**Kick-off memo: carousel vial autosampler**

Laboratories that measure moisture by Karl Fischer titration still feed the titrator by hand, and every opened vial picks up water from the room. We will build a bench carousel vial autosampler that feeds liquid from sealed vials to the titrator, unattended.

**What it must do**
- Hold 24 samples and 3 wash bottles, 1.7 kg when full, and sample with one needle.
- Take 30 mL vials, 27.5 mm across and 78 mm high with cap, whose slit septa need up to 20 N to pierce. Wash bottles are 47.5 mm across and 97 mm high.
- Deliver up to 10 mL from a vial filled to its shoulder, settable to 0.01 mL.
- Bring the next vial to the needle within 1 s.
- Let one person lift out the loaded carousel without tools.
- Keep room moisture out of the samples.
- If power fails, shut the liquid lines and keep the needle where it is.

**Where it works**
- On a bench at 15 to 30 °C, with solvent drips and spills. There is no gas supply.
- Within 720 mm long, 430 mm wide and 540 mm high, and at most 18 kg empty.
- From 230 V mains, 100 W at most, to IEC 61010-1.
- Beside a titrator that takes a 1/16 inch capillary and an RS-232 lead.

**How we make it**
We expect 150 a year, at a middle price. We are a small sheet-metal and machining shop. The volume pays for no moulds or press dies, and our deburring tumbler takes nothing longer than 300 mm.

The designer's answer:

## What one vial has to give

The needle's depth decides how much liquid we can use. At the bottom of its stroke the tip is 51 mm below the cap's top and 25 mm above the glass floor. From the needle's opening up to the shoulder there are 28 mm of liquid: 28 mm × 495 mm² = 14 mL. Priming takes 3 mL and purging the titrator's capillary 0.6 mL, so 10 mL remain for doses.

The other loads are 20 N to pierce and 1.7 kg on the carousel. I rate the needle drive at 50 N.

## One ring, and a needle that only goes up and down

The 24 vials stand 12° apart on a circle of 160 mm radius. Neighbouring centres are 33.4 mm apart, which leaves 4.9 mm of metal between 28.5 mm holes, and 2 mm at the top of their lead-ins. The remaining sector takes three 50 mm holes for wash bottles. The guide discs come to 390 mm across.

| Choice | Alternative | Why it loses |
|---|---|---|
| One ring, fixed needle line | Two smaller rings | The needle needs a second, horizontal axis; 390 mm already fits |
| Rack by belt, 4.5 to 1 | Motor straight on the spindle | 12° is 6.67 motor steps, so two places in three fall between full steps |
| Needle by lead screw | Needle by belt | The arm can drop without power unless a brake is added |
| Syringe pump | Gas pressure on the vials | There is no gas at the bench |
| Syringe pump | Peristaltic pump | Its dose drifts as the hose wears |

## Turning from vial to vial in half a second

- **Inertia:** the load gives 1.7 kg × 0.16² = 0.044 kg m², and the discs about as much again.
- **Torque needed:** one place in 0.5 s on a sine ramp peaks at 2π × 0.209 / 0.5² = 5.3 rad/s², so about 0.46 N m.
- **Torque available:** 0.33 N m × 4.5 × 0.9 = 1.3 N m peak. I rate the axis at 1 N m.

The 20 and 90 tooth pulleys make a vial's place exactly 30 full steps. A slotted disc on the spindle has one 1.2 mm slot per place and a wide one for home. The needle may descend only while the optical fork sees a slot, so a belt that slips a tooth or two is noticed. Three teeth make a whole place, which the home slot shows.

A 50 N push at 160 mm tilts the spindle with 8 N m. Two 6004 bearings 50 mm apart take it as 160 N each.

The rack drops over a coned drive disc, a tapered pin clocks it and a thumb screw holds it. It lifts 20 mm to come off, which leaves 6 mm over the disc and 8 mm between caps and stripper. The tall wash bottles would not pass there, so home turns them to the front.

## A needle that neither bends nor falls

A bare 1.6 mm needle, free for 79 mm, would buckle as a cantilever at about 21 N. That is the piercing force. A 3.2 mm sleeve therefore covers its upper half. The free 39.5 mm then buckle at π² × 193,000 × 0.273 / (4 × 39.5²) = 83 N if held rigidly; the 0.2 mm of play round the needle may halve that. The sleeve is also the vent: air enters through a drying tube and flows down round the needle into the vial.

A Tr10x2 screw drives the carriage on a 12 mm profile rail. Its lead angle of about 4° makes it self-locking. At the set current the motor gives 0.12 N m, or about 100 N at the needle. The needle line is 139 mm ahead of the screw, so 50 N puts 7 N m on the rail block.

Two 4 mm blades carry the arm through slots in the tower. Their weakest section, at the front screw and dowel holes over the carriage, sees 50 × 129 / (2 × 430) = 7.5 MPa.

A stripper plate stops a vial that clings to the needle. The wash bottles must pass below it, so it sits 28 mm above the vial caps. A clinging vial can rise that far: its foot leaves the lower guide disc, but the upper one still holds it.

## Metering with dry seals

A 20.6 mm glass bore with 30 mm of stroke holds 10 mL. One full motor step moves 0.01 mm × 333 mm² = 3.3 µL. The PTFE piston has a single rib, 0.08 mm over the bore, with a dry O-ring behind it.

The drive stands 38 mm beside the syringe. At 60 N that tilts the slider with 2.3 N m, which bushes 34 mm apart on two rods carry as 34 N each.

Liquid runs one way through three valves. The first and third have their resting port plugged, so without power the needle, pump and titrator line are shut. In the syringe, liquid touches glass, PTFE and one FFKM O-ring.

## Spills above, wiring below

Upstands round the deck's two large openings, a gasket under the stripper post and a sponge strip over the rear panel are there to keep liquid out of the base. The vial sensor's leads hang in a drip loop beside the board.

No electric cable goes to the arm; only its tube moves. The lift sensors' leads are clipped to the spine, and the leads of the valves and the plunger's sensor pass one rear grommet. The pump motor plugs in through an opening of its own. Every earth lead has its own stud. The stop button cuts all motors and valves.

## What 150 a year allows

| Pieces | Material | Process | What it asks of the shape |
|---|---|---|---|
| Base wall, deck, tower cover | Steel DC01, 1.5 mm | Laser, roll or bend, weld, powder coat | Too long for the tumbler: edges brushed |
| Bottom plate, rack discs | Aluminium 5052-H32 | Laser; lead-ins routed | Flat, holes from one side where possible |
| Drive plate | Aluminium 6061-T6, 8 mm | Laser, then milled | Fits, slots and screw holes are left to the mill |
| Spine | Aluminium 6061-T6 | Sawn channel, milled | Rail and screw supports on one plane |
| Carriage, arm head, pump plates | Aluminium 6061-T6 | Milled | Few set-ups |
| Rack hub, rack spacers, posts | Aluminium 6061-T6 | Turned | Bar sizes |
| Spindle | Stainless 303 | Turned | Flats for set screws |
| Stripper | Steel S355, 2.5 mm | Laser, two bends | Holes on flats |
| Piston, pump head | PTFE | Turned, milled | Sealing rib and crown in one chucking |

Aluminium inside keeps the weight down: the drive plate blank is 1.2 kg, and would be 3.5 kg in steel. Motors, bearings, rail, screw, valves, glass barrel, fan and power supply are bought.

## Building and opening it

The bottom plate takes supply, board and pillars. The drive plate is built on the bench with spindle, belt and lift, then set on the pillars. The welded shell drops over everything and is screwed from below. Arm blades, tower, stripper, arm head, the rear panel with its pump and the service cover follow, and the rack last.

A cover on the far side gives access to board, supply and belt. The needle lifts out upward after one tube nut is undone. A quarter turn frees the syringe sleeve once the shelf screws are slack.

## Check against the brief

| Target | Verdict |
|---|---|
| 24 samples, 3 wash places, one needle | Met |
| 10 mL per vial | Met by calculation for a 1.2 mm glass wall: 13.9 − 3.6 = 10.3 mL if filled to the shoulder; to be tested, as a wall 0.2 mm thicker takes 0.4 mL and the needle would then have to reach deeper |
| 0.01 mL setting | Met: 0.0033 mL a step; accuracy to be tested |
| Next vial in 1 s | Met by calculation from one vial to its neighbour: 0.5 s, once the needle is up; a turn from a wash place can take longer |
| 20 N to pierce | Met by calculation: needle good for about 40 N, lift to be set between 20 and 40 N |
| Tool-free rack removal | Met; there is no handle, it is held by its rims |
| Moisture kept out | To be tested |
| Power failure | Met: screw self-locking, lines shut |
| 15 to 30 °C | To be tested: PTFE shrinks at the cold end |
| Spills and drips | To be tested, once the tower's slots are sealed |
| No gas | Met |
| 720 × 430 × 540 mm | To be checked with the hood: 641 × 390 × 488 mm without it, which leaves 20 mm on each side of the carousel |
| 18 kg empty | To be weighed with the hood: an estimate of 14 kg without it leaves 4 kg |
| 230 V, 100 W | Met: about 2.3 A at 24 V, 55 W before supply losses |
| IEC 61010-1 | Not met while the needle is open; to be tested with the hood |
| Capillary and RS-232 | Met |
| Shop limits | Met: no moulds or dies; pieces over 300 mm, the discs, drive plate and spine among them, are deburred by hand |
| Middle price | Not costed; to be worked out for 150 a year before release |

Trade-offs I accept:
- About 13.6 mL stay in every vial.
- Nothing senses liquid. The controller counts what it draws and trusts the filling.
Faults that stay open:
- The lift can push harder than the needle bears, so a needle that hits a cap's rim may bend. The lift motor's current has to be set so that it pushes more than 20 N and less than 40 N.
- The wash bottles stand open and take up moisture; the sample purge has to sweep that out. If a test shows that it doesn't, the bottles need slit caps.
- The tower's slots have no seal. They need brush or lip seals round the blades.

## A needle still open to the hand

The model that follows leaves the needle's point and the gap under the arm open to a hand while it runs, which I do not accept. Before release it needs a clear hood over carousel and arm, within the size allowed and opened without tools, with a switch that cuts the motors when it is opened.

Four things have to be worked out for it:
- what carries it, as the guide discs reach 75 mm beyond the base at the front and on both sides;
- how it opens far enough for the loaded rack to rise 20 mm and come out forward;
- where the needle's tube, which moves with the arm, passes its rear edge;
- where its switch sits and how it joins the stop button's circuit.

design.py (build123d, millimetres) builds the pieces and their assembly, and ends with product, the parts list, where each made piece names the folder of its shop programs. Its other words: bodies: what moves as one, the first standing still; joins: how the copies of a body hold; joints: a tree, each at 0 in the pose drawn; stops: copies that meet at the end of a range; couples: gears, screws, belts and cables; cables: drawn only; order: each copy with the way it comes from, and how far; show: about six seconds of the product at work; carries: the load of its use; yearly: how many are made in a year; spec: the ratings, loads, sizes and flows of such a product; drives: what moves each axis; tools: tool points with their payload; unit: two parts of one bought reducer or screw. Part 1 of 3:

FILE: design.py
"""Carousel vial autosampler for a Karl Fischer titrator: 24 sample places, 3 wash places, one needle, a 10 mL syringe pump.

The rack turns about x = y = 0, the tower and the pump stand toward -x, the fan faces -y.
"""

import functools
import math

from build123d import *


UP, DOWN, FORE, AFT, FAR, NEAR = (0, 0, 1), (0, 0, -1), (1, 0, 0), (-1, 0, 0), (0, 1, 0), (0, -1, 0)
STANDS = (Align.CENTER, Align.CENTER, Align.MIN)
HANGS = (Align.CENTER, Align.CENTER, Align.MAX)
FROM_X = (Align.MIN, Align.CENTER)
SIDES = (-1, 1)


def grid(xs, ys):
    return [(x, y) for x in xs for y in ys]


def square(pitch, x=0):
    return grid((x - pitch / 2, x + pitch / 2), (-pitch / 2, pitch / 2))


def polar(radius, angle):
    return radius * math.cos(math.radians(angle)), radius * math.sin(math.radians(angle))


def circle_of(radius, count, start=0):
    return [polar(radius, start + 360 * k / count) for k in range(count)]


def both(value):
    return -value, value


# ---------------------------------------------------------------- threads and stock
PORT = 6.35  # 1/4-28 UNF flat-bottom fluid port
PITCH = {3: 0.5, 4: 0.7, 5: 0.8, 6: 1, PORT: 0.907}
CORE = {3: 2.5, 4: 3.3, 5: 4.2, 6: 5, PORT: 5.5}
CLEAR = {3: 3.4, 4: 4.5, 5: 5.5, 6: 6.6}
SINK = {3: 6.72, 4: 8.96}  # ISO 10642 heads
CLINCH = {3: (4.2, 6.3, 1.5), 4: (5.4, 7.9, 2)}  # self-clinching nuts: hole, body, height
cover_hole = 5.5  # M4 into a welded lug, with room to set the cover
edge = 0.5  # lead-in chamfer
edge_break = 0.3  # on the cut edges of covers, base wall and deck that a hand meets
tight = 0.02  # bores for pressed pins and bearings are this much under size
skin = 1.5  # steel covers
gap = 0.6  # between a cover and the panel in it
bend_t, bend_r = 2, 2  # lugs, bracket, guards and shield
bend_relief = bend_r + bend_t + 1

# ---------------------------------------------------------------- base
foot_h, foot_d = 5, 20
base_r, base_rear, deck_z = 120, -350, 155
wall_top = deck_z - skin
wall_in = base_r - skin
fan_x, fan_z, fan_size, fan_t, fan_pitch, fan_hole = -160, 80, 80, 25, 71.5, 70  # 80 mm fan
grille_size, grille_t, grille_rim, grille_open, grille_hub, grille_bar = 83, 5, 2.5, 88, 29, 1.7
grille_rings, grille_spokes, grille_pair = (20, 25.8, 31.6, 37.4), 8, 5.8
plug_x, plug_pitch, plug_d, plug_hole = -242, 76, 20, 16
plug_zs = (fan_z - plug_pitch / 2, fan_z + plug_pitch / 2)
hatch_x, hatch_z, hatch_l, hatch_h, hatch_lap = -154, 85, 276, 102, 14  # service opening in the far wall
hatch_screws = grid((hatch_x - 100, hatch_x, hatch_x + 100), [hatch_z + dz for dz in both(hatch_h / 2 + 8)])  # x, z
vent_w, vent_h, vent_pitch, vent_count, vent_x = 4, 80, 10, 16, -230  # air outlet in the service cover
vent_xs = [vent_x + k * vent_pitch for k in range(vent_count)]
collar_d, collar_wall, collar_h = 50, 2, 5  # keeps spills out and lets a new belt in
lug_w, lug_leg, lug_back, lug_hole = 20, 15, 18, 9
floor_t = 3
floor_z = foot_h + floor_t
floor_lugs = grid((-310, -30), both(wall_in - lug_hole))
feet = grid((-330,), both(88)) + grid((36,), both(78))
panel_t = 2  # rear panel
panel_in = base_rear + panel_t
panel_lugs = grid(both(wall_in - lug_hole), (30, 130))  # y, z
strip_w, strip_t, strip_squeeze = 6, 3, 0.9  # sponge seal between the deck and the rear panel's top edge
pillar_d, pillar_thread = 14, 12
pillars = grid((-300, 32), both(60))
plate_t, plate_z = 8, 116  # drive plate and its top face
plate_under = plate_z - plate_t
pillar_h = plate_under - floor_z
plate_x0, plate_x1, plate_w, plate_corner = -344, 48, 140, 6
ear_w, ear_y = 36, 84
plate_cable_hole = (-219, -55), 12  # beside the board, so that no drip falls on it

# ---------------------------------------------------------------- rack
vial_circle, place_angle, vial_count, needle_angle = 160, 12, 24, 180
vial_d, vial_h, vial_wall, vial_shoulder, neck_d, neck_h = 27.5, 74, 1.2, 57, 24, 11  # 30 mL vial, neck 24-400
cap_d, cap_h, cap_top, cap_window, cap_ribs = 27.4, 14, 1.5, 15, 40
septum_d, septum_t, septum_slit = 22, 2, 2.5
vial_hole, wash_hole = 28.5, 50
funnel_h, funnel_angle = 2.5, 60  # lead-in of every place
wash_angles = (115, 138, 161)  # the three wash places
bottle_d, bottle_h, bottle_shoulder, bottle_neck, bottle_ring = 47.5, 96.5, 70, 32, 80
vial_angles = [needle_angle + k * place_angle for k in range(vial_count)]
vial_places = [polar(vial_circle, a) for a in vial_angles]
wash_places = [polar(vial_circle, a) for a in wash_angles]
tray_d, tray_t, tray_z = 360, 4, 157
tray_top = tray_z + tray_t
guide_d, guide_bore, guide_t, guide_pitch = 390, 200, 3, 30
spacer_d, short_spacer, spacer_thread = 10, 9, 10
long_spacer = guide_pitch - guide_t
guide_zs = (tray_top + short_spacer, tray_top + short_spacer + guide_pitch)
spacers = circle_of(116, 6, 18)
hub_d, hub_bore, hub_flange_d, hub_flange_t, hub_spigot, hub_top_t = 68, 56, 94, 6, 3, 10
hub_screws, tray_bore = circle_of(41, 4, 45), hub_d + 0.2
disc_d, disc_t, disc_z = hub_bore - 0.08, 10, 161  # drive disc
disc_land, disc_cone, disc_taper = 2, 5, 30  # two cones lead the hub onto a land too short to wedge it
hub_seat = disc_z + disc_t
hub_top = hub_seat + hub_top_t
drive_pin, drive_pin_l, drive_pin_in, drive_pin_at = 4, 12, 6, (21, 0)  # hangs in the hub, so that the rack slides over a bare disc
drive_pin_nose, drive_pin_taper, pin_play, pin_funnel, pin_depth = 3, 25, 0.1, 6, 7  # it is pressed home in the hub, and the disc's hole is blind too
thumb_shank = 16  # too short to reach the spindle while the rack perches on the pin

# ---------------------------------------------------------------- rack drive
spindle_bearing = 20, 42, 12, 27  # 6004: bore, outside, width, inner ring
bearing_span = 50
housing_d, housing_flange_d, housing_flange_t, housing_through = 52, 78, 7, 37
housing_h, bearing_gap = bearing_span + spindle_bearing[2], bearing_span - spindle_bearing[2]
housing_z = plate_z - housing_h
housing_screws = circle_of(32.5, 4, 45)
locknut_d, locknut_t = 32, 6  # KM4, M20 x 1
spindle_z, spindle_thread, spindle_relief, spindle_shoulder, spindle_nose = 46, 6, 2.5, 25, 16
spindle_top, spindle_tap, flat_depth, flat_w = hub_seat - 0.5, 10, 1, 7
belt_pitch, belt_teeth, belt_w, belt_t, pitch_line = 3, 120, 9, 0.76, 0.38  # HTD 3M-360
big_teeth, small_teeth, pulley_w, pulley_z, pulley_hub, pulley_hub_h = 90, 20, 11, 125.5, 36, 10
big_r, small_r = (teeth * belt_pitch / (2 * math.pi) - pitch_line for teeth in (big_teeth, small_teeth))
belt_span = belt_teeth * belt_pitch - (big_teeth + small_teeth) * belt_pitch / 2
rack_motor_x = -round((belt_span + math.sqrt(belt_span**2 - 8 * (big_r - small_r) ** 2)) / 4, 1)
small_hub, small_hub_h = 15, 7.5
pulley_screw_z = pulley_z + pulley_w + pulley_hub_h / 2 + 0.5
disc_screw_z = disc_z + disc_t / 2
nema23 = dict(side=56.4, pitch=47.14, hole=5, flange=5, pilot=38.1, boss=1.6, shaft=6.35)
nema17 = dict(side=42.3, pitch=31, hole=3, thread=4.5, pilot=22, boss=2, shaft=5)
rack_motor_l, rack_shaft_l, shaft_flat = 41, 21, 0.5
motor_plate_l, motor_plate_w, motor_plate_t, motor_slide = 64, 98, 3, 6
tension_screws = grid(both(19), both(40))
motor_window = 70, 60
home_d, home_t, home_gap, place_gap, home_depth = 110, 1, 4, 1.2, 6
fork_angle, home_angle = 90, wash_angles[1] + 180  # at home the tall wash bottles stand at the front, far from the stripper
home_z = pulley_z + pulley_w
home_screws = circle_of(27, 3, 90)
bracket_y, bracket_w, bracket_foot, bracket_h = 62, 24, 19, 30
bracket_holes = grid((12,), both(6))
fork_w, fork_l, fork_h, fork_slot, fork_floor, fork_tab, fork_tab_t = 13.4, 6, 11, 6, 5.5, 11, 2
fork_holes = grid((-7,), both(4))
fork_lead = -fork_tab - 1, 0, 2
bracket_beam = home_z + home_t / 2 - plate_z

# ---------------------------------------------------------------- tower and lift
tower_front, tower_depth, tower_w, tower_top = -261, 80, 116, 488
chamfer_depth, chamfer_angle = 30, 60
chamfer_h = chamfer_depth * math.tan(math.radians(chamfer_angle))
tower_rear, tower_h = tower_front - tower_depth, tower_top - deck_z
tower_in = tower_w / 2 - skin
slot_w, slot_z0, slot_z1, slot_corner = 7, 166, 428, 1
tower_lugs = grid(both(tower_in - lug_hole), (180, 468))  # y, z
lift_down, lift_up, lead = 83, 6, 2
needle_x, arm_z = -vial_circle, 369
spine_w, spine_depth, spine_t, spine_top, seat_depth = 80, 25, 8, 452, 1  # channel
back_spacer_d, back_spacer_bore, back_spacer_l = 7.2, 5.1, 6  # self-clinching, in the tower's back
spine_x = tower_rear + back_spacer_l
web_x = spine_x + spine_t
spine_h = spine_top - plate_z
rib_y = spine_w / 2 - spine_t / 2
spine_feet = grid((4.5, spine_depth - 4.5), both(rib_y))  # from the spine's back, y
spine_dowels = grid((spine_t / 2,), both(20))
spine_thread, dowel_d, dowel_l = 12, 3, 16
back_screws = grid(both(23), (205, 415))  # y, z
upstand_l, upstand_w, upstand_h, upstand_wall, upstand_r = 60, 100, 8, 1.5, 3  # keeps spills out of the lift's window
upstand_x = spine_x - 1 - upstand_wall + upstand_l / 2
rail_w, rail_h, rail_pitch, rail_holes, rail_end, rail_z = 12, 8, 25, 10, 10, 182  # MGN12
rail_zs = [rail_z + rail_end + k * rail_pitch for k in range(rail_holes)]
rail_x = web_x - seat_depth
block_w, block_l, block_h, block_pitch = 27, 45.4, 13, 20  # MGN12H
carriage_l, carriage_w, carriage_h = 32, 38, 40
screw_x = rail_x + block_h + carriage_l / 2
screw_d, journal_d, screw_end_d, screw_end_z = 10, 6, 5, 137  # Tr10 x 2, its ends turned under the root of 7.5
screw_bearing = 6, 19, 6, 10.2  # 626
lift_nut = dict(screw=screw_d, body=14, length=10, flange=26, flange_t=5, holes=circle_of(10, 4, 45), bore=14.2, thread=6)
support_w, support_t, support_base, support_boss, support_bolt, support_through, support_fillet = 50, 16, 10, 26, 20, 15, 3.2
support_zs = 160, 432
pad_w, pad_h, pad_r = support_w + 10, support_t + 2, 5.2  # the supports stand on the same milled plane as the rail
support_axis = screw_x - rail_x
support_bore_depth = 2 * screw_bearing[2]
retainer_t, retainer_hole = 2, 16
retainer_screws = square(19)
top_bearing_z, screw_float = support_zs[1] + screw_bearing[2], 0.2  # the screw's upper end floats in its bearing
coupling_d, coupling_l, coupling_z, coupling_screw = 19, 25, 123, 5
lift_motor_l, lift_shaft_l = 40, 24
limit_d, limit_h, limit_y = 8, 18, -18.5  # end stops of the carriage
limit_zs = arm_z - lift_down - (carriage_h + limit_d) / 2, arm_z + lift_up + (carriage_h + limit_d) / 2
arm_h, blade_t, tongue_h, tongue_l, tongue_r = 30, 4, 20, 50, 2.5
head_w, head_rear, head_nose, recess_play = 48, -62, 14, 0.1  # along x from the needle
blade_in = carriage_w / 2
slot_y = blade_in + blade_t / 2
carriage_side_xs = -4, 10
blade_root_xs = [screw_x + dx - needle_x for dx in carriage_side_xs]
blade_rear = blade_root_xs[0] - 6
pin_d, pin_l, pin_in = 3, 8, 5.5  # dowels of blades and post
carriage_pins = list(zip(carriage_side_xs, both(-10.5)))  # x, z
blade_pins = [(screw_x + x - needle_x, z) for x, z in carriage_pins]
blade_slot_play = 0.3  # each way: one dowel places the blade, the other clocks it in a slot along their line
blade_screw_xs = -46, -26
side_thread, set_screw_spot, set_screw_face = 9.5, 5.5, 19.5
flag_t, flag_h = 1, 10
flag_tip = web_x + fork_floor + 1 - needle_x
flag_y = blade_in + blade_t + flag_t / 2
lift_fork_zs = arm_z - lift_down + 2 - flag_h / 2, arm_z + flag_h / 2
arm_under = arm_z - arm_h / 2
holder_d, holder_af, holder_hex, holder_port, holder_seat = 10, 11, 5, 9.5, 8
needle_d, needle_wall, needle_tip, needle_bevel = 1.6, 0.3, 270.5, 60
needle_top = arm_under + arm_h - holder_port
needle_hub_d, needle_hub_l = 5.3, 3  # lies in the holder's port, where the tube's ferrule clamps it and seals on it
sleeve_d, sleeve_wall, sleeve_l = 3.2, 0.6, 41
vent_d, vent_l, vent_cone = 2.4, 11, 1.5  # the sleeve's thin nose, which ends in the vial's headspace
chamber_d, air_hole = 2.5, 1.5  # the vent's way through the holder
dryer_d, dryer_l, dryer_shank, dryer_tip, dryer_tip_d, dryer_spot = 12, 25, 20, 3.5, 4, 7.5  # on the arm's far side
fitting_shank, fitting_tip, fitting_head_d, fitting_head_h = 16, 2.5, 10.3, 10.5
needle_tube, pump_tube = 3.2, 2.5  # FEP, both of bore 1
dose_tube = 1.6  # the titrator's capillary, 1/16 inch, bore 0.8

# ---------------------------------------------------------------- stripper and vial sensor
post_x, post_d, post_h, post_screw, post_thread = -232, 14, 96, 3, 10
post_dowels = grid((-2.2,), both(3.4))  # two at each end clock the stripper
shoe_w, shoe_t, stand_x = 28, 3, 22  # the post's foot; the sensor stands ahead of the post
shoe_screws = grid((11.5,), both(9.2))
shoe_cable, shoe_cable_d, head_room = (11.5, 0), 4.5, 8
gasket_t, gasket_squeeze = 0.5, 0.1  # seals the deck's slot under the foot
shoe_z = deck_z + gasket_t - gasket_squeeze
post_z = shoe_z + shoe_t
stripper_w, stripper_l, stripper_riser, stripper_step, stripper_t = 26, 78, 38, 12, 2.5
stripper_hole = 16  # clears the holder's hexagon wherever the welded deck puts the post
stripper_z = post_z + post_h
stand_d, stand_h, stand_lug, stand_face, stand_thread = 11, 12, 9, 1, 7
stand_screw = -1.5, stand_h + 4  # x, z
eye_l, eye_w, eye_h, eye_corner, eye_ledge = 20, 11, 35, 2.5, 1.5

# ---------------------------------------------------------------- pump and valves
pump_x = -410
shelf_w, shelf_near, shelf_far, shelf_t, shelf_z = 46, -113, 46, 5, 136
pump_screws = square(36)
outlet_at, outlet_d = (8, 36), 8  # union for the waste line, free below
valve_ys = [-99 + 24 * k for k in range(3)]
valve_l, valve_w, valve_block, valve_plate, valve_coil = 28, 20, 11, 2, 37.5
manifold_l, manifold_w, manifold_h, manifold_corner, manifold_port, port_z, port_y = 34, 22, 14, 2, 8, 4.8, 5.4
valve_screws, valve_thread = ((14, -8), (-14, 8)), 5.9
valve_x, valve_z = pump_x + 3, shelf_z - manifold_h
pump_plate_t, pump_base_z = 8, 46  # the drive lies behind the base's corner
pump_reach, drive_reach = base_rear - pump_x, 22
drive_x = base_rear - drive_reach
drive_offset = drive_x - pump_x
pump_top_z = shelf_z - pump_plate_t
base_bolt_y, top_bolt_y, pump_bolt_thread = 8.5, 16, 7.5
pump_motor_l, pump_screw_l, pump_stroke = 34, 52, 30
rod_at, rod_d, rod_thread, bush_d, bush_l = grid((0,), both(16)), 6, 6, 8, 10
rod_seat = rod_d + 0.02, 2.5  # in both plates
pump_nut = dict(screw=8, body=10.2, length=10, flange=22, flange_t=3.5, holes=circle_of(8, 4, 45), bore=10.4, thread=8)  # Tr8 x 2
nut_well = 23, 5.8
jacket_d, jacket_bore, jacket_top, jacket_lip, jacket_flange_d, jacket_flange_t = 35, 29, 209.5, 3, 41, 3
jacket_flats, jacket_play = 35.4, 0.4  # with the shelf's screws slack, a quarter turn frees the sleeve
jacket_z = shelf_z - jacket_flange_t
window_w, window_z0, window_z1 = 12, 145, 196
barrel_d, barrel_bore, barrel_l, barrel_seat = 25, 20.6, 67, 2  # 10 mL in 30 mm
cushion_bore, cushion_h = 21, 1.6  # an O-ring under the glass takes up its tolerance
barrel_z = jacket_z - barrel_seat
barrel_top = barrel_z + barrel_l
crown_d, crown_top, crown_spigot, crown_port, crown_port_y, passage_d = 26, 217.5, 8.5, 9.5, 6, 1.6
gland_bore, gland_cord, gland_root, gland_w, gland_lip = 18, 1.5, 18.3, 1.9, 1.5  # the head's O-ring, squeezed 23 % in the glass
piston_d, piston_l, piston_crown, end_gap = barrel_bore - 0.1, 15, 2.5, 0.3  # a thin PTFE cup
rib_d, rib_land, rib_ramp, rib_z = barrel_bore + 0.08, 3, 0.6, 7.5  # its only seal in the glass
seal_bore, seal_cord, seal_groove_w = 15, 2, 2.6  # a dry O-ring, squeezed 20 %, lies under the rib and follows up shrinkage and wear
piston_z = barrel_top - crown_spigot - end_gap - piston_l
plunger_d, plunger_thread, plunger_hole = 18, 10, 19
skirt_bore, skirt_l = plunger_d + 0.2, piston_l - piston_crown
boss_d, boss_play, boss_thread, stud_in = 9, 0.5, 9.5, 8  # a stud in the cup's boss draws it down
rod_z = pump_base_z + pump_plate_t
slider_z = rod_z + pump_stroke
slider_h, slider_front, slider_back, slider_w = pump_top_z - slider_z, -11, 10, 43  # along x from the lead screw
beak_t, beak_w, tail_end, tail_w, slider_fillet = 8, 10, 15, 2.5, 2.2
pump_fork_z = pump_top_z - 3.5
guard_x, guard_end, guard_notch = drive_x + slider_front - 1.5, base_rear - 4, 9
guard_return, guard_angle = 20, 65  # the flanges lean toward the plunger and leave under 10 mm beside it
guard_y, guard_h = shelf_w / 2 + bend_t, shelf_z - pump_base_z
guard_screw_xs, guard_thread = (drive_x + 7.5, drive_x - 5), 5
shield_x, shield_top, shield_h, shield_depth, shield_lip, shield_ear = -428, 52, 40, 14, 31, 3  # a bend relief parts its lip from its ear

# ---------------------------------------------------------------- electrics
supply_x, supply_l, supply_w, supply_h, supply_terminal = -48, 129, 97, 30, 18
supply_screws = grid(both(39), (0,))
terminals = {name: (-supply_l / 2 + 6, 38 - 9.5 * k) for k, name in enumerate(("L", "N", "PE", "0V", "0V spare", "24V", "24V spare"))}
board_x, board_l, board_w, board_t, standoff_h, standoff_d = -218, 160, 100, 1.6, 12, 4.2
board_z = foot_h + standoff_h
board_holes, board_hole_d = grid((-75, 0, 75), both(45)), 3.2
sockets = {  # on the board: x, y, poles
    "24 V": (69, -22, 2), "stop": (69, 22, 3),
    "pump motor": (-42, 42, 4), "lift motor": (-14, 42, 4), "rack motor": (16, 42, 4),
    "valve 1": (-26, -42, 2), "valve 2": (-14, -42, 2), "valve 3": (14, -42, 2), "fan": (26, -42, 2),
    "needle up": (-70, 28, 3), "needle down": (-70, 17, 3), "plunger home": (-70, 6, 3), "vial": (-70, -5, 3), "rack home": (-70, -16, 3),
    "serial": (-62, -42, 3), "remote": (-44, -42, 4),
}
JST = {  # keyed headers with their plugs; the length is that of the poles and the ends
    "VH": dict(pitch=3.96, ends=0, width=8.5, height=16),
    "XH": dict(pitch=2.5, ends=2.4, width=5.75, height=10),
    "PH": dict(pitch=2, ends=1.9, width=4.5, height=8),
}
series = dict.fromkeys(sockets, "XH") | {"24 V": "VH", "stop": "VH", "serial": "PH", "remote": "PH"}  # plugs of one series and size have one pin-out
power_pins = [(x + (k - (poles - 1) / 2) * JST["VH"]["pitch"], y + 0.55) for name, (x, y, poles) in sockets.items() if series[name] == "VH" for k in range(poles)]
power_pin_d = 1.7
inlet_at, inlet_cut, inlet_screws, inlet_depth = (74, 52), (28, 48), grid(both(20), (0,)), 26  # on the rear panel: y, z
stop_angle, stop_z, stop_d, stop_depth = 45, 80, 16, 28  # in the nose, where the rack is loaded
dsub_ats, dsub_cut, dsub_pitch, dsub_depth, dsub_thread = ((84, 112), (84, 134)), (20.5, 11.4), 25, 9, 4  # on the dry side
dsub_screws, jack_l = grid(both(dsub_pitch / 2), (0,)), panel_t + dsub_thread
grommet_at, grommet_hole, grommet_bore = (-47, 96), 12, 8
pump_plug_at, pump_plug_cut = (0, pump_base_z + 5 - pump_motor_l), (16, 9)
stud_d, stud_l, floor_stud, hatch_stud = 4, 12, (-100, 98), (-272, 66)
panel_studs = {"inlet": ((30, 70), 0), "to supply": ((30, 92), 90), "to floor": ((102, 72), 0), "to wall": ((102, 88), 180)}  # y, z; angle of the terminal
wall_studs = {"wall": ((-318, 75), 90), "to cover": ((-318, 57), 0)}  # x, z; angle of the terminal
earth_tag, tag_t, washer_t, earth_nut_t = 14, 0.8, 0.5, 3.2
clip_size, clip_h, clip_bore = 8, 2.5, 2.5
mains_ys, clip_xs = {"L": 73, "N": 64, "PE": 86, "bond": 98}, (-262, -212)
rack_lead_x, rack_lead_y, rack_clip_xs, rack_clip_ys = plate_cable_hole[0][0] + 1.5, 62, (-42, -120, -198), (40, -25)  # on the drive plate, below and outside the belt
lift_lead_xs, lift_lead_y = (web_x + 4, web_x + 12.5), spine_w / 2 - spine_t - clip_h  # on the spine's far rib, clear of the flag
lift_clip_zs = (338, 244, 200), (306, 266, 200)  # in those two rows
lift_cable_hole = (screw_x, lift_lead_y), 12  # passes the forks' plugs
tie_x, tie_bore = -337, 6.8
pump_bolts = grid(both(base_bolt_y), (pump_base_z + pump_plate_t / 2,)) + grid(both(top_bolt_y), (pump_top_z + pump_plate_t / 2,))


# ================================================================ features
def facing(x, y, z, way=UP, across=None):
    """A place whose z points along way."""
    return Location(Plane((x, y, z), x_dir=across, z_dir=way))


def level(points, z, way=UP, x=0):
    return [facing(x + px, py, z, way) for px, py in points]


def upright(points, x, way):
    return [facing(x, y, z, way) for y, z in points]


def drill(places, d, depth):
    with Locations(*places):
        Cylinder(d / 2, depth, align=HANGS, mode=Mode.SUBTRACT)


def tap(places, m, depth):
    """A blind thread, drilled three pitches deeper."""
    drill(places, m, depth)
    drill(places, CORE[m], depth + 3 * PITCH[m])


def sink(places, top, bottom):
    """A 90 degree countersink or lead-in."""
    with Locations(*places):
        Cone(bottom / 2, top / 2, (top - bottom) / 2, align=HANGS, mode=Mode.SUBTRACT)


def pierce(points, d):
    with Locations(*points):
        Circle(d / 2, mode=Mode.SUBTRACT)


def cut_edges(face):
    """A face's outline and its slots, without its round holes."""
    return [e for wire in face.wires() if len(wire.edges()) > 1 for e in wire.edges()]


def stepped(*steps, z=0, bore=False, lead_in=edge):
    """The (radius, z) line of steps (diameter, length), with a lead-in on every outer corner."""
    line, way = [], -1 if bore else 1
    for k, (d, length) in enumerate(steps):
        r = d / 2
        free = [not 0 <= j < len(steps) or way * (r - steps[j][0] / 2) > lead_in for j in (k - 1, k + 1)]
        line += [(r - way * lead_in, z), (r, z + lead_in)] if free[0] else [(r, z)]
        z += length
        line += [(r, z - lead_in), (r - way * lead_in, z)] if free[1] else [(r, z)]
    return line


def half_section(outside, inside=None):
    inside = inside or [(0, outside[0][1]), (0, outside[-1][1])]
    with BuildSketch(Plane.XZ) as section:
        Polygon(*outside, *reversed(inside), align=None)
    return section.sketch


def base_outline(radius, rear):
    with BuildSketch() as outline:
        Circle(radius)
        Rectangle(-rear, 2 * radius, align=(Align.MAX, Align.CENTER))
    return outline.sketch


def angle_section(foot, height, angle=90):
    """Sheet bent up by an angle, its heel on the origin."""
    (x, z), (dx, dz) = polar(height, 180 - angle), polar(bend_t, 90 - angle)
    throat = bend_t * math.tan(math.radians(angle / 2)), bend_t
    with BuildSketch(Plane.XZ) as section:
        Polygon((0, 0), (foot, 0), (foot, bend_t), throat, (x + dx, z + dz), (x, z), align=None)
        fillet(section.vertices().sort_by_distance((*throat, 0))[0], bend_r)
        fillet(section.vertices().sort_by_distance((0, 0, 0))[0], bend_r + bend_t)
    return section.sketch


# ================================================================ base
stop_hole = stop_d + 0.2


def on_nose(radius, z):
    """On the stop button's axis, pointing outward."""
    return facing(*polar(radius, stop_angle), z, (*polar(1, stop_angle), 0), UP)


def make_base_wall():
    with BuildPart() as wall:
        with BuildSketch():
            add(base_outline(base_r, base_rear))
            add(base_outline(wall_in, base_rear), mode=Mode.SUBTRACT)
        extrude(amount=wall_top - foot_h)
        with BuildSketch(Plane.XZ.offset(base_r)):
            add(near_wall_holes())
        extrude(amount=-skin, mode=Mode.SUBTRACT)
        with BuildSketch(Plane.XZ.offset(-base_r)):
            add(far_wall_holes())
        extrude(amount=skin, mode=Mode.SUBTRACT)
        rims = wall.faces().sort_by(Axis.Z)[:1] + wall.faces().group_by(Axis.X)[0]
        hatch = [wire for face in wall.faces().filter_by(Plane.XZ) for wire in face.inner_wires() if wire.length > hatch_l]
        chamfer([e for rim in (*rims, *hatch) for e in rim.edges() if e.length > 2 * skin], edge_break)
        drill([on_nose(base_r, stop_z - foot_h)], stop_hole, 2 * skin)
    return wall.part


def near_wall_holes():
    with BuildSketch() as holes:
        with Locations((fan_x, fan_z - foot_h)):
            Circle(fan_hole / 2)
            with Locations(*square(fan_pitch)):
                Circle(CLEAR[4] / 2)
        with Locations(*[(plug_x, z - foot_h) for z in plug_zs]):
            Circle(plug_hole / 2)
    return holes.sketch


def far_wall_holes():
    with BuildSketch() as holes:
        with Locations((0, -foot_h)):
            with Locations((hatch_x, hatch_z)):
                RectangleRounded(hatch_l, hatch_h, 20)
            with Locations(*hatch_screws):
                Circle(CLINCH[4][0] / 2)
            with Locations(*[at for at, _ in wall_studs.values()]):
                Circle(stud_d / 2)
    return holes.sketch


def make_service_cover():
    """Drawn in the product's x and z."""
    with BuildPart() as cover:
        with BuildSketch():
            with Locations((hatch_x, hatch_z)):
                RectangleRounded(hatch_l + hatch_lap, hatch_h + 2 * hatch_lap, 6)
            with Locations(*grid(vent_xs, (hatch_z,))):
                SlotOverall(vent_h, vent_w, rotation=90, mode=Mode.SUBTRACT)
            pierce(hatch_screws, cover_hole)
            pierce([hatch_stud], stud_d)
        extrude(amount=skin)
        chamfer([e for face in cover.faces().filter_by(Plane.XY) for e in cut_edges(face)], edge_break)
    return cover.part


def deck_window():
    with BuildSketch() as window:
        RectangleRounded(upstand_l - 2 * upstand_wall, upstand_w - 2 * upstand_wall, upstand_r - upstand_wall)
    return window.sketch


def deck_slot():
    """About the stripper post: takes the heads of the screws under its foot, and passes the sensor's plug."""
    with BuildSketch() as slot:
        with Locations(((post_screw + stand_x) / 2, 0)):
            SlotCenterToCenter(stand_x - post_screw, head_room)
    return slot.sketch


def make_deck():
    window, slot = deck_window(), deck_slot()
    with BuildPart() as deck:
        with BuildSketch():
            add(base_outline(base_r, base_rear))
            pierce([(0, 0)], collar_d - 2 * collar_wall)
            with Locations((upstand_x, 0)):
                add(window, mode=Mode.SUBTRACT)
            with Locations((post_x, 0)):
                add(slot, mode=Mode.SUBTRACT)
                pierce(shoe_screws, CLINCH[3][0])
        extrude(amount=skin)
        chamfer(deck.faces().sort_by(Axis.Z)[-1].outer_wire().edges(), edge_break)
    return deck.part


def make_deck_upstand():
    with BuildPart() as upstand:
        with BuildSketch():
            RectangleRounded(upstand_l, upstand_w, upstand_r)
            add(deck_window(), mode=Mode.SUBTRACT)
        extrude(amount=upstand_h)
    return upstand.part


def make_deck_collar():
    with BuildPart() as collar:
        with BuildSketch():
            Circle(collar_d / 2)
            Circle(collar_d / 2 - collar_wall, mode=Mode.SUBTRACT)
        extrude(amount=collar_h)
    return collar.part


def make_lug():
    with BuildPart() as lug:
        extrude(angle_section(lug_leg, lug_back), amount=lug_w / 2, both=True)
        drill(level([(lug_hole, 0)], bend_t), CLINCH[4][0], bend_t)
    return lug.part


def make_bottom_plate():
    with BuildPart() as plate:
        with BuildSketch():
            add(base_outline(wall_in - gap, panel_in + gap))
            pierce(pillars, CLEAR[5])
            pierce(floor_lugs, cover_hole)
            pierce([floor_stud], stud_d)
            with Locations((supply_x, 0)):
                pierce(supply_screws, CLEAR[3])
            with Locations((board_x, 0)):
                pierce(board_holes, standoff_d)
        extrude(amount=floor_t)
    return plate.part


inlet_holes = [(inlet_at[0] + y, inlet_at[1] + z) for y, z in inlet_screws]
pump_fork_holes = [(y, pump_fork_z + along) for along, y in fork_holes]


def make_rear_panel():
    """Drawn in the product's y and z."""
    with BuildPart() as panel:
        with BuildSketch():
            with Locations((0, foot_h)):
                Rectangle(2 * (wall_in - gap), wall_top - strip_t + strip_squeeze - foot_h, align=(Align.CENTER, Align.MIN))
            pierce(panel_lugs, cover_hole)
            pierce(pump_bolts, CLEAR[4])
            pierce(inlet_holes, CLEAR[3])
            pierce(pump_fork_holes, CLINCH[3][0])
            with Locations(pump_plug_at):
                RectangleRounded(*pump_plug_cut, 1, mode=Mode.SUBTRACT)
            pierce([grommet_at], grommet_hole)
            pierce([at for at, _ in panel_studs.values()], stud_d)
            with Locations(inlet_at):  # IEC 60320 C14 module
                RectangleRounded(*inlet_cut, 1, mode=Mode.SUBTRACT)
            with Locations(*dsub_ats):  # DE-9, mounted from behind
                RectangleRounded(*dsub_cut, 1, mode=Mode.SUBTRACT)
                SlotCenterToCenter(dsub_pitch, CLEAR[3], mode=Mode.SUBTRACT)
        extrude(amount=panel_t)
    return panel.part


pillar_line = stepped((pillar_d, pillar_h))


def make_pillar():
    with BuildPart() as pillar:
        revolve(half_section(pillar_line))
        tap([facing(0, 0, 0, DOWN), facing(0, 0, pillar_h)], 5, pillar_thread)
    return pillar.part


plate_spine_feet = [(spine_x + x, y) for x, y in spine_feet]
plate_spine_dowels = [(spine_x + x, y) for x, y in spine_dowels]
plate_slots = [(rack_motor_x + x, y) for x, y in tension_screws]
plate_bracket_taps = [(y, bracket_y + x) for x, y in bracket_holes]
lift_motor_screws = square(nema17["pitch"], screw_x)
pilot_play = 0.05


def make_drive_plate():
    with BuildPart() as plate:
        with BuildSketch() as outline:
            with Locations((plate_x0, 0)):
                Rectangle(plate_x1 - plate_x0, plate_w, align=FROM_X)
            Rectangle(ear_w, ear_y, align=(Align.CENTER, Align.MIN))
            fillet(outline.vertices(), plate_corner)
            with Locations((rack_motor_x, 0)):
                RectangleRounded(*motor_window, 3, mode=Mode.SUBTRACT)
            for at, d in (plate_cable_hole, lift_cable_hole):
                pierce([at], d)
            pierce([(0, 0)], housing_d)
            pierce([(screw_x, 0)], nema17["pilot"] + pilot_play)
            pierce(pillars + housing_screws, CLEAR[5])
            pierce(plate_spine_feet, CLEAR[4])
            pierce(lift_motor_screws, CLEAR[3])
            pierce(plate_spine_dowels, dowel_d + tight)
            with Locations(*plate_slots):  # sets the belt's tension
                SlotCenterToCenter(motor_slide, CLEAR[4], mode=Mode.SUBTRACT)
            pierce(plate_bracket_taps, 4)
        extrude(amount=plate_t)
    return plate.part


# ================================================================ rack drive
housing_line = stepped((housing_d, housing_h - plate_t - housing_flange_t), (housing_flange_d, housing_flange_t), (housing_d - 0.04, plate_t))
housing_seat = spindle_bearing[1] - tight, spindle_bearing[2]  # 6004, N7
housing_bore = stepped(housing_seat, (housing_through, bearing_gap), housing_seat, bore=True)


def make_bearing_housing():
    with BuildPart() as housing:
        revolve(half_section(housing_line, housing_bore))
        drill(level(housing_screws, housing_h - plate_t), 5, housing_flange_t)
    return housing.part


spindle_d = spindle_bearing[0]
spindle_seat, spindle_waist = spindle_d + 0.01, spindle_d - 0.1  # 6004, k6
spindle_line = stepped(
    (spindle_d, spindle_thread),  # M20 x 1
    (spindle_d - 1.6, spindle_relief),
    (spindle_seat, housing_z + spindle_bearing[2] - spindle_z - spindle_thread - spindle_relief),
    (spindle_waist, bearing_gap),
    (spindle_seat, spindle_bearing[2]),
    (spindle_shoulder, pulley_z - plate_z),
    (spindle_d - 0.03, disc_z - pulley_z),
    (spindle_nose - 0.04, spindle_top - disc_z),
)
spindle_flats = [(d / 2 - flat_depth, z - spindle_z) for d, z in ((spindle_d, pulley_screw_z), (spindle_nose, disc_screw_z))]


def make_spindle():
    with BuildPart() as spindle:
        revolve(half_section(spindle_line))
        tap([facing(0, 0, spindle_top - spindle_z)], 6, spindle_tap)
        with Locations(*[(0, -r, z) for r, z in spindle_flats]):
            Box(spindle_d, 2 * flat_depth, flat_w, align=(Align.CENTER, Align.MAX, Align.CENTER), mode=Mode.SUBTRACT)
    return spindle.part


distance_line, distance_bore = stepped((spindle_shoulder, bearing_gap), lead_in=0.3), stepped((spindle_d + 0.2, bearing_gap), bore=True, lead_in=0.3)


def make_bearing_spacer():
    """Between the inner rings; its length is matched to the housing's shoulders for a light preload."""
    with BuildPart() as spacer:
        revolve(half_section(distance_line, distance_bore))
    return spacer.part


motor_plate_nuts = square(nema23["pitch"]) + tension_screws


def make_motor_plate():
    with BuildPart() as plate:
        with BuildSketch():
            RectangleRounded(motor_plate_l, motor_plate_w, 5)
            pierce([(0, 0)], nema23["pilot"] + 0.3)
            pierce(motor_plate_nuts, CLINCH[4][0])
        extrude(amount=motor_plate_t)
    return plate.part


def make_home_disc():
    """A narrow slot lies in the fork when a place is under the needle, the wide one at home."""
    with BuildPart() as disc:
        with BuildSketch():
            Circle(home_d / 2)
            pierce([(0, 0)], pulley_hub + 0.3)
            pierce(home_screws, CLEAR[3])
            for angles, width in (((*vial_angles, *wash_angles), place_gap), ((home_angle,), home_gap)):
                with Locations(*[Rot(0, 0, angle + fork_angle - needle_angle) * Pos(home_d / 2, 0) for angle in angles]):
                    Rectangle(2 * home_depth, width, mode=Mode.SUBTRACT)
        extrude(amount=home_t)
    return disc.part


bracket_nuts = [(-along, bracket_beam + across) for along, across in fork_holes]  # y, z


def make_fork_bracket():
    with BuildPart() as bracket:
        extrude(angle_section(bracket_foot, bracket_h), amount=bracket_w / 2, both=True)
        drill(level(bracket_holes, bend_t), CLEAR[4], bend_t)
        drill(upright(bracket_nuts, 0, AFT), CLINCH[3][0], bend_t)
    return bracket.part


cone_slope = math.tan(math.radians(disc_taper))
disc_line = [*stepped((disc_d, disc_t))[:2], (disc_d / 2, disc_t - disc_cone), (disc_d / 2 - disc_cone * cone_slope, disc_t)]
disc_bore = stepped((spindle_nose, disc_t), bore=True)
disc_screw_bore, disc_screw_wall = 6, 12


def make_drive_disc():
    with BuildPart() as disc:
        revolve(half_section(disc_line, disc_bore))
        drill(level([drive_pin_at], disc_t), drive_pin + pin_play, pin_depth)
        sink(level([drive_pin_at], disc_t), pin_funnel, drive_pin + pin_play)
        drill([facing(0, -disc_d / 2, disc_t / 2, NEAR)], 5, disc_d / 2)
        drill([facing(0, -disc_d / 2, disc_t / 2, NEAR)], disc_screw_bore, (disc_d - spindle_nose) / 2 - disc_screw_wall)
    return disc.part


# ================================================================ rack
hub_h = hub_top - tray_top + hub_spigot
hub_line = stepped((hub_d, hub_spigot), (hub_flange_d, hub_flange_t), (hub_d, hub_h - hub_spigot - hub_flange_t))
hub_depth = hub_h - hub_top_t
hub_flare = hub_depth - disc_cone - disc_land
hub_inside = [(hub_bore / 2 + hub_flare * cone_slope, 0), (hub_bore / 2, hub_flare), (hub_bore / 2, hub_depth), (0, hub_depth), (0, hub_h)]


def make_rack_hub():
    with BuildPart() as hub:
        revolve(half_section(hub_line, hub_inside))
        Hole(CLEAR[6] / 2)
        drill(level(hub_screws, hub_spigot + hub_flange_t), 4, hub_flange_t)
        drill(level([drive_pin_at], hub_depth, DOWN), drive_pin - tight, drive_pin_in)
    return hub.part


def make_floor_disc():
    with BuildPart() as disc:
        with BuildSketch():
            Circle(tray_d / 2)
            pierce([(0, 0)], tray_bore)
            pierce(spacers + hub_screws, CLEAR[4])
        extrude(amount=tray_t)
        sink(level(spacers + hub_screws, 0, DOWN), SINK[4], CLEAR[4])
    return disc.part


funnel_flare = funnel_h * math.tan(math.radians(funnel_angle / 2))


def make_guide_disc():
    with BuildPart() as disc:
        with BuildSketch():
            Circle(guide_d / 2)
            pierce([(0, 0)], guide_bore)
            pierce(vial_places, vial_hole)
            pierce(wash_places, wash_hole)
            pierce(spacers, CLEAR[4])
        extrude(amount=guide_t)
        for places, d in ((vial_places, vial_hole), (wash_places, wash_hole)):
            with Locations(*level(places, guide_t)):
                Cone(d / 2, d / 2 + funnel_flare, funnel_h, align=HANGS, mode=Mode.SUBTRACT)
    return disc.part


short_spacer_line, long_spacer_line = stepped((spacer_d, short_spacer)), stepped((spacer_d, long_spacer))


def make_short_spacer():
    with BuildPart() as spacer:
        revolve(half_section(short_spacer_line))
        Hole(CLEAR[4] / 2)
    return spacer.part


def make_long_spacer():
    with BuildPart() as spacer:
        revolve(half_section(long_spacer_line))
        Hole(CORE[4] / 2)
        drill([facing(0, 0, 0, DOWN), facing(0, 0, long_spacer)], 4, spacer_thread)
    return spacer.part


# ================================================================ tower: origin at the foot of the front face
slope = math.radians(chamfer_angle)
knee_z = tower_h - chamfer_h
cap_lip = (-skin * math.sin(slope), knee_z - skin * math.cos(slope))  # inner corner of the cap's lower end
cap_ridge = (-chamfer_depth - skin * math.tan(slope / 2), tower_h - skin)
cover_bend = 2 * skin  # outside radius
side_rise = cap_lip[1] + (cap_lip[0] + cover_bend) * math.tan(slope)
side_outline = [(-cover_bend, cap_lip[1]), (-cover_bend, side_rise), cap_ridge, (-tower_depth, cap_ridge[1]), (-tower_depth, 0)]
ridge_r = 2


def tower_slots():
    with BuildSketch() as slots:
        with Locations(*[(y, (slot_z0 + slot_z1) / 2 - deck_z) for y in both(slot_y)]):
            RectangleRounded(slot_w, slot_z1 - slot_z0, slot_corner)
    return slots.sketch


def make_tower_cover():
    with BuildPart() as cover:
        with BuildSketch() as section:
            Rectangle(tower_depth, tower_w, align=(Align.MAX, Align.CENTER))
            fillet(section.vertices().group_by(Axis.X)[-1], cover_bend)
            with Locations((-skin, 0)):
                RectangleRounded(2 * tower_depth, 2 * tower_in, cover_bend - skin, align=(Align.MAX, Align.CENTER), mode=Mode.SUBTRACT)
        extrude(amount=tower_h)
        with BuildSketch(Plane.XZ) as side:
            Polygon((0, 0), (0, cap_lip[1]), *side_outline, align=None)
            fillet(side.vertices().sort_by_distance((*cap_ridge, 0))[0], ridge_r)
        extrude(amount=tower_w, both=True, mode=Mode.INTERSECT)
        with BuildSketch(Plane.YZ):
            add(tower_slots())
        extrude(amount=-skin, mode=Mode.SUBTRACT)
        slots = [e for face in cover.faces().filter_by(Plane.YZ) for wire in face.inner_wires() for e in wire.edges()]
        brow = cover.edges().filter_by(Axis.Y).group_by(Axis.X)[-1].sort_by(Axis.Z)[-1]
        chamfer([*slots, brow, *cover.edges().filter_by(Axis.Z).group_by(Axis.X)[0]], edge_break)
    return cover.part


def make_tower_cap():
    with BuildPart() as cap:
        with BuildSketch(Plane.XZ) as section:
            Polygon((0, knee_z), (-chamfer_depth, tower_h), (-tower_depth, tower_h), (-tower_depth, cap_ridge[1]), cap_ridge, cap_lip, align=None)
            fillet(section.vertices().sort_by_distance((*cap_ridge, 0))[0], ridge_r)
            fillet(section.vertices().sort_by_distance((-chamfer_depth, tower_h, 0))[0], ridge_r + skin)
        extrude(amount=tower_w / 2, both=True)
    return cap.part


def make_tower_back():
    """Drawn in the product's y and z."""
    with BuildPart() as back:
        with BuildSketch():
            with Locations((0, deck_z + gap)):
                Rectangle(2 * (tower_in - gap), tower_h - skin - 2 * gap, align=(Align.CENTER, Align.MIN))
            pierce(tower_lugs, cover_hole)
            pierce(back_screws, back_spacer_d)
        extrude(amount=skin)
        chamfer([e for face in back.faces().filter_by(Plane.XY) for e in cut_edges(face)], edge_break)
    return back.part


lift_fork_holes = [(flag_y + across, z + along) for z in lift_fork_zs for along, across in fork_holes]  # y, z
support_bolts = grid(both(support_bolt), [z + support_t / 2 for z in support_zs])
spine_m3 = lift_fork_holes + grid((0,), rail_zs)
spine_m4 = support_bolts + back_screws + grid((limit_y,), limit_zs)
seat_w, dowel_depth = rail_w + 0.06, dowel_l - plate_t + 2


def support_pads():
    with BuildSketch(Plane.YZ.offset(spine_t)) as pads:
        with Locations(*grid((0,), [z + support_t / 2 - plate_z for z in support_zs])):
            RectangleRounded(pad_w, pad_h, pad_r)
    return pads.sketch


def make_spine():
    """Stands on z = 0, its back on x = 0."""
    pads = support_pads()
    with BuildPart() as spine:
        with BuildSketch():
            Rectangle(spine_depth, spine_w, align=FROM_X)
            with Locations((spine_t, 0)):
                Rectangle(spine_depth, spine_w - 2 * spine_t, align=FROM_X, mode=Mode.SUBTRACT)
            with Locations((spine_t - seat_depth, 0)):  # seat of the MGN12 rail
                Rectangle(spine_t, seat_w, align=FROM_X, mode=Mode.SUBTRACT)
        extrude(amount=spine_h)
        extrude(pads, amount=seat_depth, dir=AFT, mode=Mode.SUBTRACT)
        for m, points in ((3, spine_m3), (4, spine_m4)):
            drill(upright([(y, z - plate_z) for y, z in points], spine_t, FORE), m, spine_t)
        tap(level(spine_feet, 0, DOWN), 4, spine_thread)
        drill(level(spine_dowels, 0, DOWN), dowel_d - tight, dowel_depth)
    return spine.part


retainer_thread, support_seat = 7, screw_bearing[1] - tight / 2  # 626, M7


def make_screw_support():
    """About the lead screw, the mouth of its bore on z = 0."""
    with BuildPart() as support:
        with BuildSketch() as outline:
            with Locations((-support_axis, 0)):
                Rectangle(support_base, support_w, align=FROM_X)
                Rectangle(support_axis + support_boss / 2, support_boss, align=FROM_X)
            fillet(outline.vertices().group_by(Axis.X)[-1], 3)
            fillet(outline.vertices().group_by(Axis.X)[1].filter_by_position(Axis.Y, -support_boss / 2, support_boss / 2), support_fillet)
        extrude(amount=support_t)
        Hole(support_through / 2)
        mouth = [facing(0, 0, 0, DOWN)]
        drill(mouth, support_seat, support_bore_depth)
        sink(mouth, support_seat + 2 * edge, support_seat)
        tap(level(retainer_screws, 0, DOWN), 3, retainer_thread)
        drill(upright(grid(both(support_bolt), (support_t / 2,)), -support_axis, AFT), CLEAR[4], support_base)
    return support.part


def make_bearing_retainer():
    with BuildPart() as retainer:
        with BuildSketch():
            RectangleRounded(support_boss, support_boss, 3)
            pierce([(0, 0)], retainer_hole)
            pierce(retainer_screws, CLEAR[3])
        extrude(amount=retainer_t)
    return retainer.part


limit_line = stepped((limit_d, limit_h))


def make_end_stop():
    with BuildPart() as limit:
        revolve(half_section(limit_line))
        Hole(CLEAR[4] / 2)
    return limit.part


screw_way, nut_seat = screw_d + 1, lift_nut["length"] + 1
carriage_pin_holes = [facing(x, s * blade_in, z, (0, s, 0)) for s in SIDES for x, z in carriage_pins]

def make_carriage():
    """About the lead screw, its middle on z = 0."""
    with BuildPart() as carriage:
        Box(carriage_l, carriage_w, carriage_h)
        Hole(screw_way / 2)
        drill([facing(0, 0, carriage_h / 2)], lift_nut["bore"], nut_seat)
        sink([facing(0, 0, carriage_h / 2)], lift_nut["bore"] + edge, lift_nut["bore"])
        tap(level(lift_nut["holes"], carriage_h / 2), 3, lift_nut["thread"])
        drill(upright(square(block_pitch), carriage_l / 2, FORE), CLEAR[3], carriage_l)
        tap([facing(x, s * blade_in, 0, (0, s, 0)) for x in carriage_side_xs for s in SIDES], 4, side_thread)
        drill(carriage_pin_holes, pin_d - tight, pin_in)
    return carriage.part


def blade_slot():
    hole, at = map(Vector, blade_pins)
    with BuildSketch() as slot:
        SlotCenterPoint(at, at + (at - hole).normalized() * blade_slot_play, pin_d + tight)
    return slot.sketch


def make_arm_blade():
    """Drawn in x from the needle and z from the arm's middle."""
    slot = blade_slot()
    with BuildPart() as blade:
        with BuildSketch() as outline:
            with Locations((blade_rear, 0)):
                Rectangle(head_rear - blade_rear, arm_h, align=FROM_X)
                Rectangle(head_rear + tongue_l - blade_rear, tongue_h, align=FROM_X)
            fillet(outline.vertices().group_by(Axis.X)[-1], tongue_r)
            pierce(grid((*blade_root_xs, *blade_screw_xs), (0,)), CLEAR[4])
            pierce(blade_pins[:1], pin_d + tight)
            add(slot, mode=Mode.SUBTRACT)
        extrude(amount=blade_t)
    return blade.part


def make_lift_flag():
    with BuildPart() as flag:
        with BuildSketch():
            with Locations((flag_tip, 0)):
                RectangleRounded(blade_root_xs[1] + 6 - flag_tip, flag_h, 1, align=FROM_X)
            pierce(grid(blade_root_xs, (0,)), CLEAR[4])
        extrude(amount=flag_t)
    return flag.part


recess_end, recess_h, recess_r = head_rear + tongue_l + 0.5, tongue_h + 2 * recess_play, 2.2


def make_arm_head():
    """About the needle, its middle on z = 0."""
    with BuildPart() as head:
        with BuildSketch():
            with Locations((head_nose - head_w / 2, 0)):
                Circle(head_w / 2)
                Rectangle(head_nose - head_w / 2 - head_rear, head_w, align=(Align.MAX, Align.CENTER))
        extrude(amount=arm_h / 2, both=True)
        for side in SIDES:
            with BuildSketch(Plane.XZ.offset(side * blade_in)):
                with Locations((recess_end, 0)):
                    RectangleRounded(2 * tongue_l, recess_h, recess_r, align=(Align.MAX, Align.CENTER))
            extrude(amount=side * head_w, mode=Mode.SUBTRACT)
        tap([facing(x, s * blade_in, 0, (0, s, 0)) for x in blade_screw_xs for s in SIDES], 4, side_thread)
        Hole(holder_d / 2)
        sink([facing(0, 0, -arm_h / 2, DOWN)], holder_d + 2 * edge, holder_d)
        drill([facing(0, -head_w / 2, 0, NEAR)], set_screw_spot, head_w / 2 - set_screw_face)
        drill([facing(0, -head_w / 2, 0, NEAR)], 5, head_w / 2)
        drill([facing(0, head_w / 2, 0, FAR)], dryer_spot, head_w / 2 - set_screw_face)
        drill([facing(0, head_w / 2, 0, FAR)], PORT, head_w / 2)
    return head.part


holder_corner = holder_af / math.cos(math.pi / 6)
holder_line = stepped((holder_corner, holder_hex), (holder_d - 0.05, arm_h), z=-holder_hex)
holder_flat, port_runout = holder_d / 2 - 0.5, 1.5
sleeve_hole, sleeve_hole_l, holder_well = sleeve_d + 0.1, holder_hex + holder_seat, holder_port + needle_hub_l


def port(places, depth):
    """1/4-28 UNF, flat bottom."""
    drill(places, CORE[PORT], depth)
    drill(places, PORT, depth - port_runout)


def make_needle_holder():
    """Its shoulder on z = 0. The set screw bears on one flat, the drying tube seals on the other."""
    with BuildPart() as holder:
        revolve(half_section(holder_line))
        with BuildSketch():
            Circle(holder_corner)
            RegularPolygon(holder_af / 2, 6, major_radius=False, mode=Mode.SUBTRACT)
        extrude(amount=-holder_hex, mode=Mode.SUBTRACT)
        port([facing(0, 0, arm_h)], holder_port)
        drill([facing(0, 0, arm_h)], CORE[PORT], holder_well)
        drill([facing(0, 0, -holder_hex, DOWN)], sleeve_hole, sleeve_hole_l)
        Hole(chamber_d / 2)
        with Locations(*grid((0,), both(holder_flat + holder_d / 2))):
            with Locations((0, 0, arm_h / 2)):
                Box(holder_d, holder_d, flat_w, mode=Mode.SUBTRACT)
        drill([facing(0, holder_flat, arm_h / 2, FAR)], air_hole, holder_flat)
    return holder.part


needle_l = needle_top - needle_tip


def bevel_rise(d):
    return d / 2 * math.tan(math.radians(needle_bevel))


def cannula(outside, bore):
    """A tube with a bevelled point on z = 0; outside is its (radius, z) line."""
    d = 2 * outside[0][0]
    with BuildPart() as part:
        revolve(half_section(outside))
        Hole(bore / 2)
        with BuildSketch(Plane.XZ):
            Polygon((-d, -bevel_rise(d)), (d, -bevel_rise(d)), (d, 3 * bevel_rise(d)), align=None)
        extrude(amount=d, both=True, mode=Mode.SUBTRACT)
    return part.part


def make_needle():
    return cannula([(needle_d / 2, 0), (needle_d / 2, needle_l)], needle_d - 2 * needle_wall)


needle_hub_line, needle_hub_bore = stepped((needle_hub_d, needle_hub_l), lead_in=0.2), needle_d + 0.05


def make_needle_hub():
    with BuildPart() as hub:
        revolve(half_section(needle_hub_line))
        Hole(needle_hub_bore / 2)
    return hub.part


sleeve_line = [(vent_d / 2, 0), (vent_d / 2, vent_l - vent_cone), (sleeve_d / 2, vent_l), (sleeve_d / 2, vent_l + sleeve_l)]


def make_needle_sleeve():
    """Outer tube of the double needle: dry air flows down between it and the needle."""
    return cannula(sleeve_line, sleeve_d - 2 * sleeve_wall)


# ================================================================ stripper: about the post
def make_post_foot():
    with BuildPart() as shoe:
        with BuildSketch():
            with Locations((stand_x / 2, 0)):
                SlotCenterToCenter(stand_x, shoe_w)
            pierce([(post_screw, 0), (stand_x, 0)], CLEAR[4])
            pierce(post_dowels, pin_d + tight)
            pierce([shoe_cable], shoe_cable_d)
            pierce(shoe_screws, CLEAR[3])
        extrude(amount=shoe_t)
        sink(level(shoe_screws, shoe_t), SINK[3], CLEAR[3])
    return shoe.part


def make_foot_gasket():
    slot = deck_slot()
    with BuildPart() as gasket:
        with BuildSketch():
            with Locations((stand_x / 2, 0)):
                SlotCenterToCenter(stand_x, shoe_w)
            add(slot, mode=Mode.SUBTRACT)
            pierce(shoe_screws, CLEAR[3])
        extrude(amount=gasket_t)
    return gasket.part


post_line = stepped((post_d, post_h), lead_in=0.3)


def make_stripper_post():
    with BuildPart() as post:
        revolve(half_section(post_line))
        for z, way in ((0, DOWN), (post_h, UP)):
            tap([facing(post_screw, 0, z, way)], 4, post_thread)
            drill(level(post_dowels, z, way), pin_d - tight, pin_in + 1)
    return post.part


def make_stripper():
    x0, x1, top = -stripper_w / 2, stripper_l + stripper_w / 2, stripper_step + stripper_t
    heels = (stripper_riser + stripper_t, 0), (stripper_riser, top)
    throats = (stripper_riser, stripper_t), (stripper_riser + stripper_t, stripper_step)
    with BuildPart() as stripper:
        with BuildSketch(Plane.XZ) as section:
            Polygon((x0, 0), heels[0], throats[1], (x1, stripper_step), (x1, top), heels[1], throats[0], (x0, stripper_t), align=None)
            for corners, radius in ((throats, bend_r), (heels, bend_r + stripper_t)):
                fillet([section.vertices().sort_by_distance((*corner, 0))[0] for corner in corners], radius)
        extrude(amount=stripper_w, both=True)
        with BuildSketch():
            with Locations((stripper_l / 2, 0)):
                SlotCenterToCenter(stripper_l, stripper_w)
            pierce([(post_screw, 0)], CLEAR[4])
            pierce(post_dowels, pin_d + tight)
            pierce([(needle_x - post_x, 0)], stripper_hole)
        extrude(amount=top, mode=Mode.INTERSECT)
    return stripper.part


stand_line = stepped((stand_d, stand_h + stand_lug), lead_in=0.3)


def make_sensor_post():
    with BuildPart() as stand:
        revolve(half_section(stand_line))
        with Locations((0, stand_face, stand_h)):
            Box(stand_d, stand_d, stand_lug, align=(Align.CENTER, Align.MAX, Align.MIN), mode=Mode.SUBTRACT)
        tap([facing(0, 0, 0, DOWN)], 4, stand_thread)
        drill([facing(stand_screw[0], stand_face, stand_screw[1], NEAR)], 3, stand_d)
    return stand.part


# ================================================================ pump: about its axis
def make_valve_shelf():
    with BuildSketch() as bayonet:
        Circle((jacket_flange_d + jacket_play) / 2)
        Rectangle(jacket_flats + jacket_play, shelf_w, mode=Mode.INTERSECT)
    with BuildPart() as shelf:
        with BuildSketch():
            with Locations((0, shelf_near)):
                RectangleRounded(shelf_w, shelf_far - shelf_near, 1, align=(Align.CENTER, Align.MIN))
            add(bayonet.sketch, mode=Mode.SUBTRACT)
            pierce([outlet_at], outlet_d + 0.2)
            pierce(pump_screws + shelf_valve_screws, CLEAR[3])
        extrude(amount=shelf_t)
    return shelf.part


shelf_valve_screws = [(x, valve_y + y) for valve_y in valve_ys for x, y in valve_screws]


def wall_bolts(reach, y):
    return upright(grid(both(y), (pump_plate_t / 2,)), reach, FORE)


def guard_taps(origin, xs):
    return [facing(x - origin, s * shelf_w / 2, pump_plate_t / 2, (0, s, 0)) for s in SIDES for x in xs]


def make_pump_base():
    """About the lead screw."""
    with BuildPart() as plate:
        with BuildSketch():
            RectangleRounded(2 * drive_reach, shelf_w, 1)
            pierce([(0, 0)], nema17["pilot"] + pilot_play)
            pierce(square(nema17["pitch"]) + rod_at, CLEAR[3])
        extrude(amount=pump_plate_t)
        drill([facing(0, 0, pump_plate_t)], *nut_well)
        drill(level(rod_at, pump_plate_t), *rod_seat)
        sink(level(square(nema17["pitch"]), pump_plate_t) + level(rod_at, 0, DOWN), SINK[3], CLEAR[3])
        tap(wall_bolts(drive_reach, base_bolt_y), 4, pump_bolt_thread)
        tap(guard_taps(drive_x, guard_screw_xs), 3, guard_thread)
    return plate.part


seat_play, barrel_pocket = 0.2, jacket_flange_t + barrel_seat + cushion_h
top_rod_holes = [(drive_offset + x, y) for x, y in rod_at]


def make_pump_top():
    with BuildPart() as plate:
        with BuildSketch():
            with Locations((-shelf_w / 2, 0)):
                RectangleRounded(pump_reach + shelf_w / 2, shelf_w, 1, align=FROM_X)
            pierce([(0, 0)], plunger_hole)
            pierce(pump_screws, 3)
            pierce(top_rod_holes, CLEAR[3])
        extrude(amount=pump_plate_t)
        drill([facing(0, 0, pump_plate_t)], jacket_flange_d + seat_play, jacket_flange_t)
        drill([facing(0, 0, pump_plate_t)], barrel_d + seat_play, barrel_pocket)
        drill(level(top_rod_holes, 0, DOWN), *rod_seat)
        tap(wall_bolts(pump_reach, top_bolt_y), 4, pump_bolt_thread)
        tap(guard_taps(pump_x, guard_screw_xs[:1]), 3, guard_thread)
    return plate.part


def make_pump_slider():
    """About the lead screw. Its beak carries the plunger, its tail is the flag of the home fork."""
    with BuildPart() as slider:
        with BuildSketch() as body:
            with Locations((slider_front, 0)):
                RectangleRounded(slider_back - slider_front, slider_w, slider_fillet, align=FROM_X)
        extrude(amount=slider_h - beak_t)
        with BuildSketch(Plane.XY.offset(slider_h)) as outline:
            add(body.sketch)
            SlotCenterPoint((-drive_offset / 2, 0), (0, 0), beak_w)
            Rectangle(tail_end, tail_w, align=FROM_X)
            fillet(outline.vertices().filter_by_position(Axis.X, slider_front - 0.1, slider_back + 0.1).filter_by_position(Axis.Y, -beak_w, beak_w), slider_fillet)
        extrude(amount=-beak_t)
        Hole(pump_nut["bore"] / 2)
        drill(level(rod_at, slider_h), bush_d, slider_h)
        drill([facing(-drive_offset, 0, slider_h)], CLEAR[4], beak_t)
        tap(level(pump_nut["holes"], 0, DOWN), 3, pump_nut["thread"])
    return slider.part


guard_l, guard_relief = guard_end - guard_x, (bend_r + bend_t) * math.tan(math.radians(guard_angle / 2)) + 1
guard_holes = grid([x - guard_x for x in guard_screw_xs], both((guard_h - pump_plate_t) / 2))


def make_pump_guard():
    """Lies on its side wall. The same piece, upside down, closes the other side."""
    with BuildPart() as guard:
        extrude(angle_section(guard_l, guard_return, guard_angle), amount=guard_h / 2 - guard_notch, both=True)
        with BuildSketch():
            with Locations((guard_relief, 0)):
                Rectangle(guard_l - guard_relief, guard_h, align=FROM_X)
        extrude(amount=bend_t)
        drill(level(guard_holes, bend_t), CLEAR[3], bend_t)
    return guard.part


shield_l, shield_ear_x = guard_end - shield_x, shield_lip + 2.5
shield_holes = [(x - shield_x, shield_top - pump_base_z - pump_plate_t / 2) for x in guard_screw_xs]
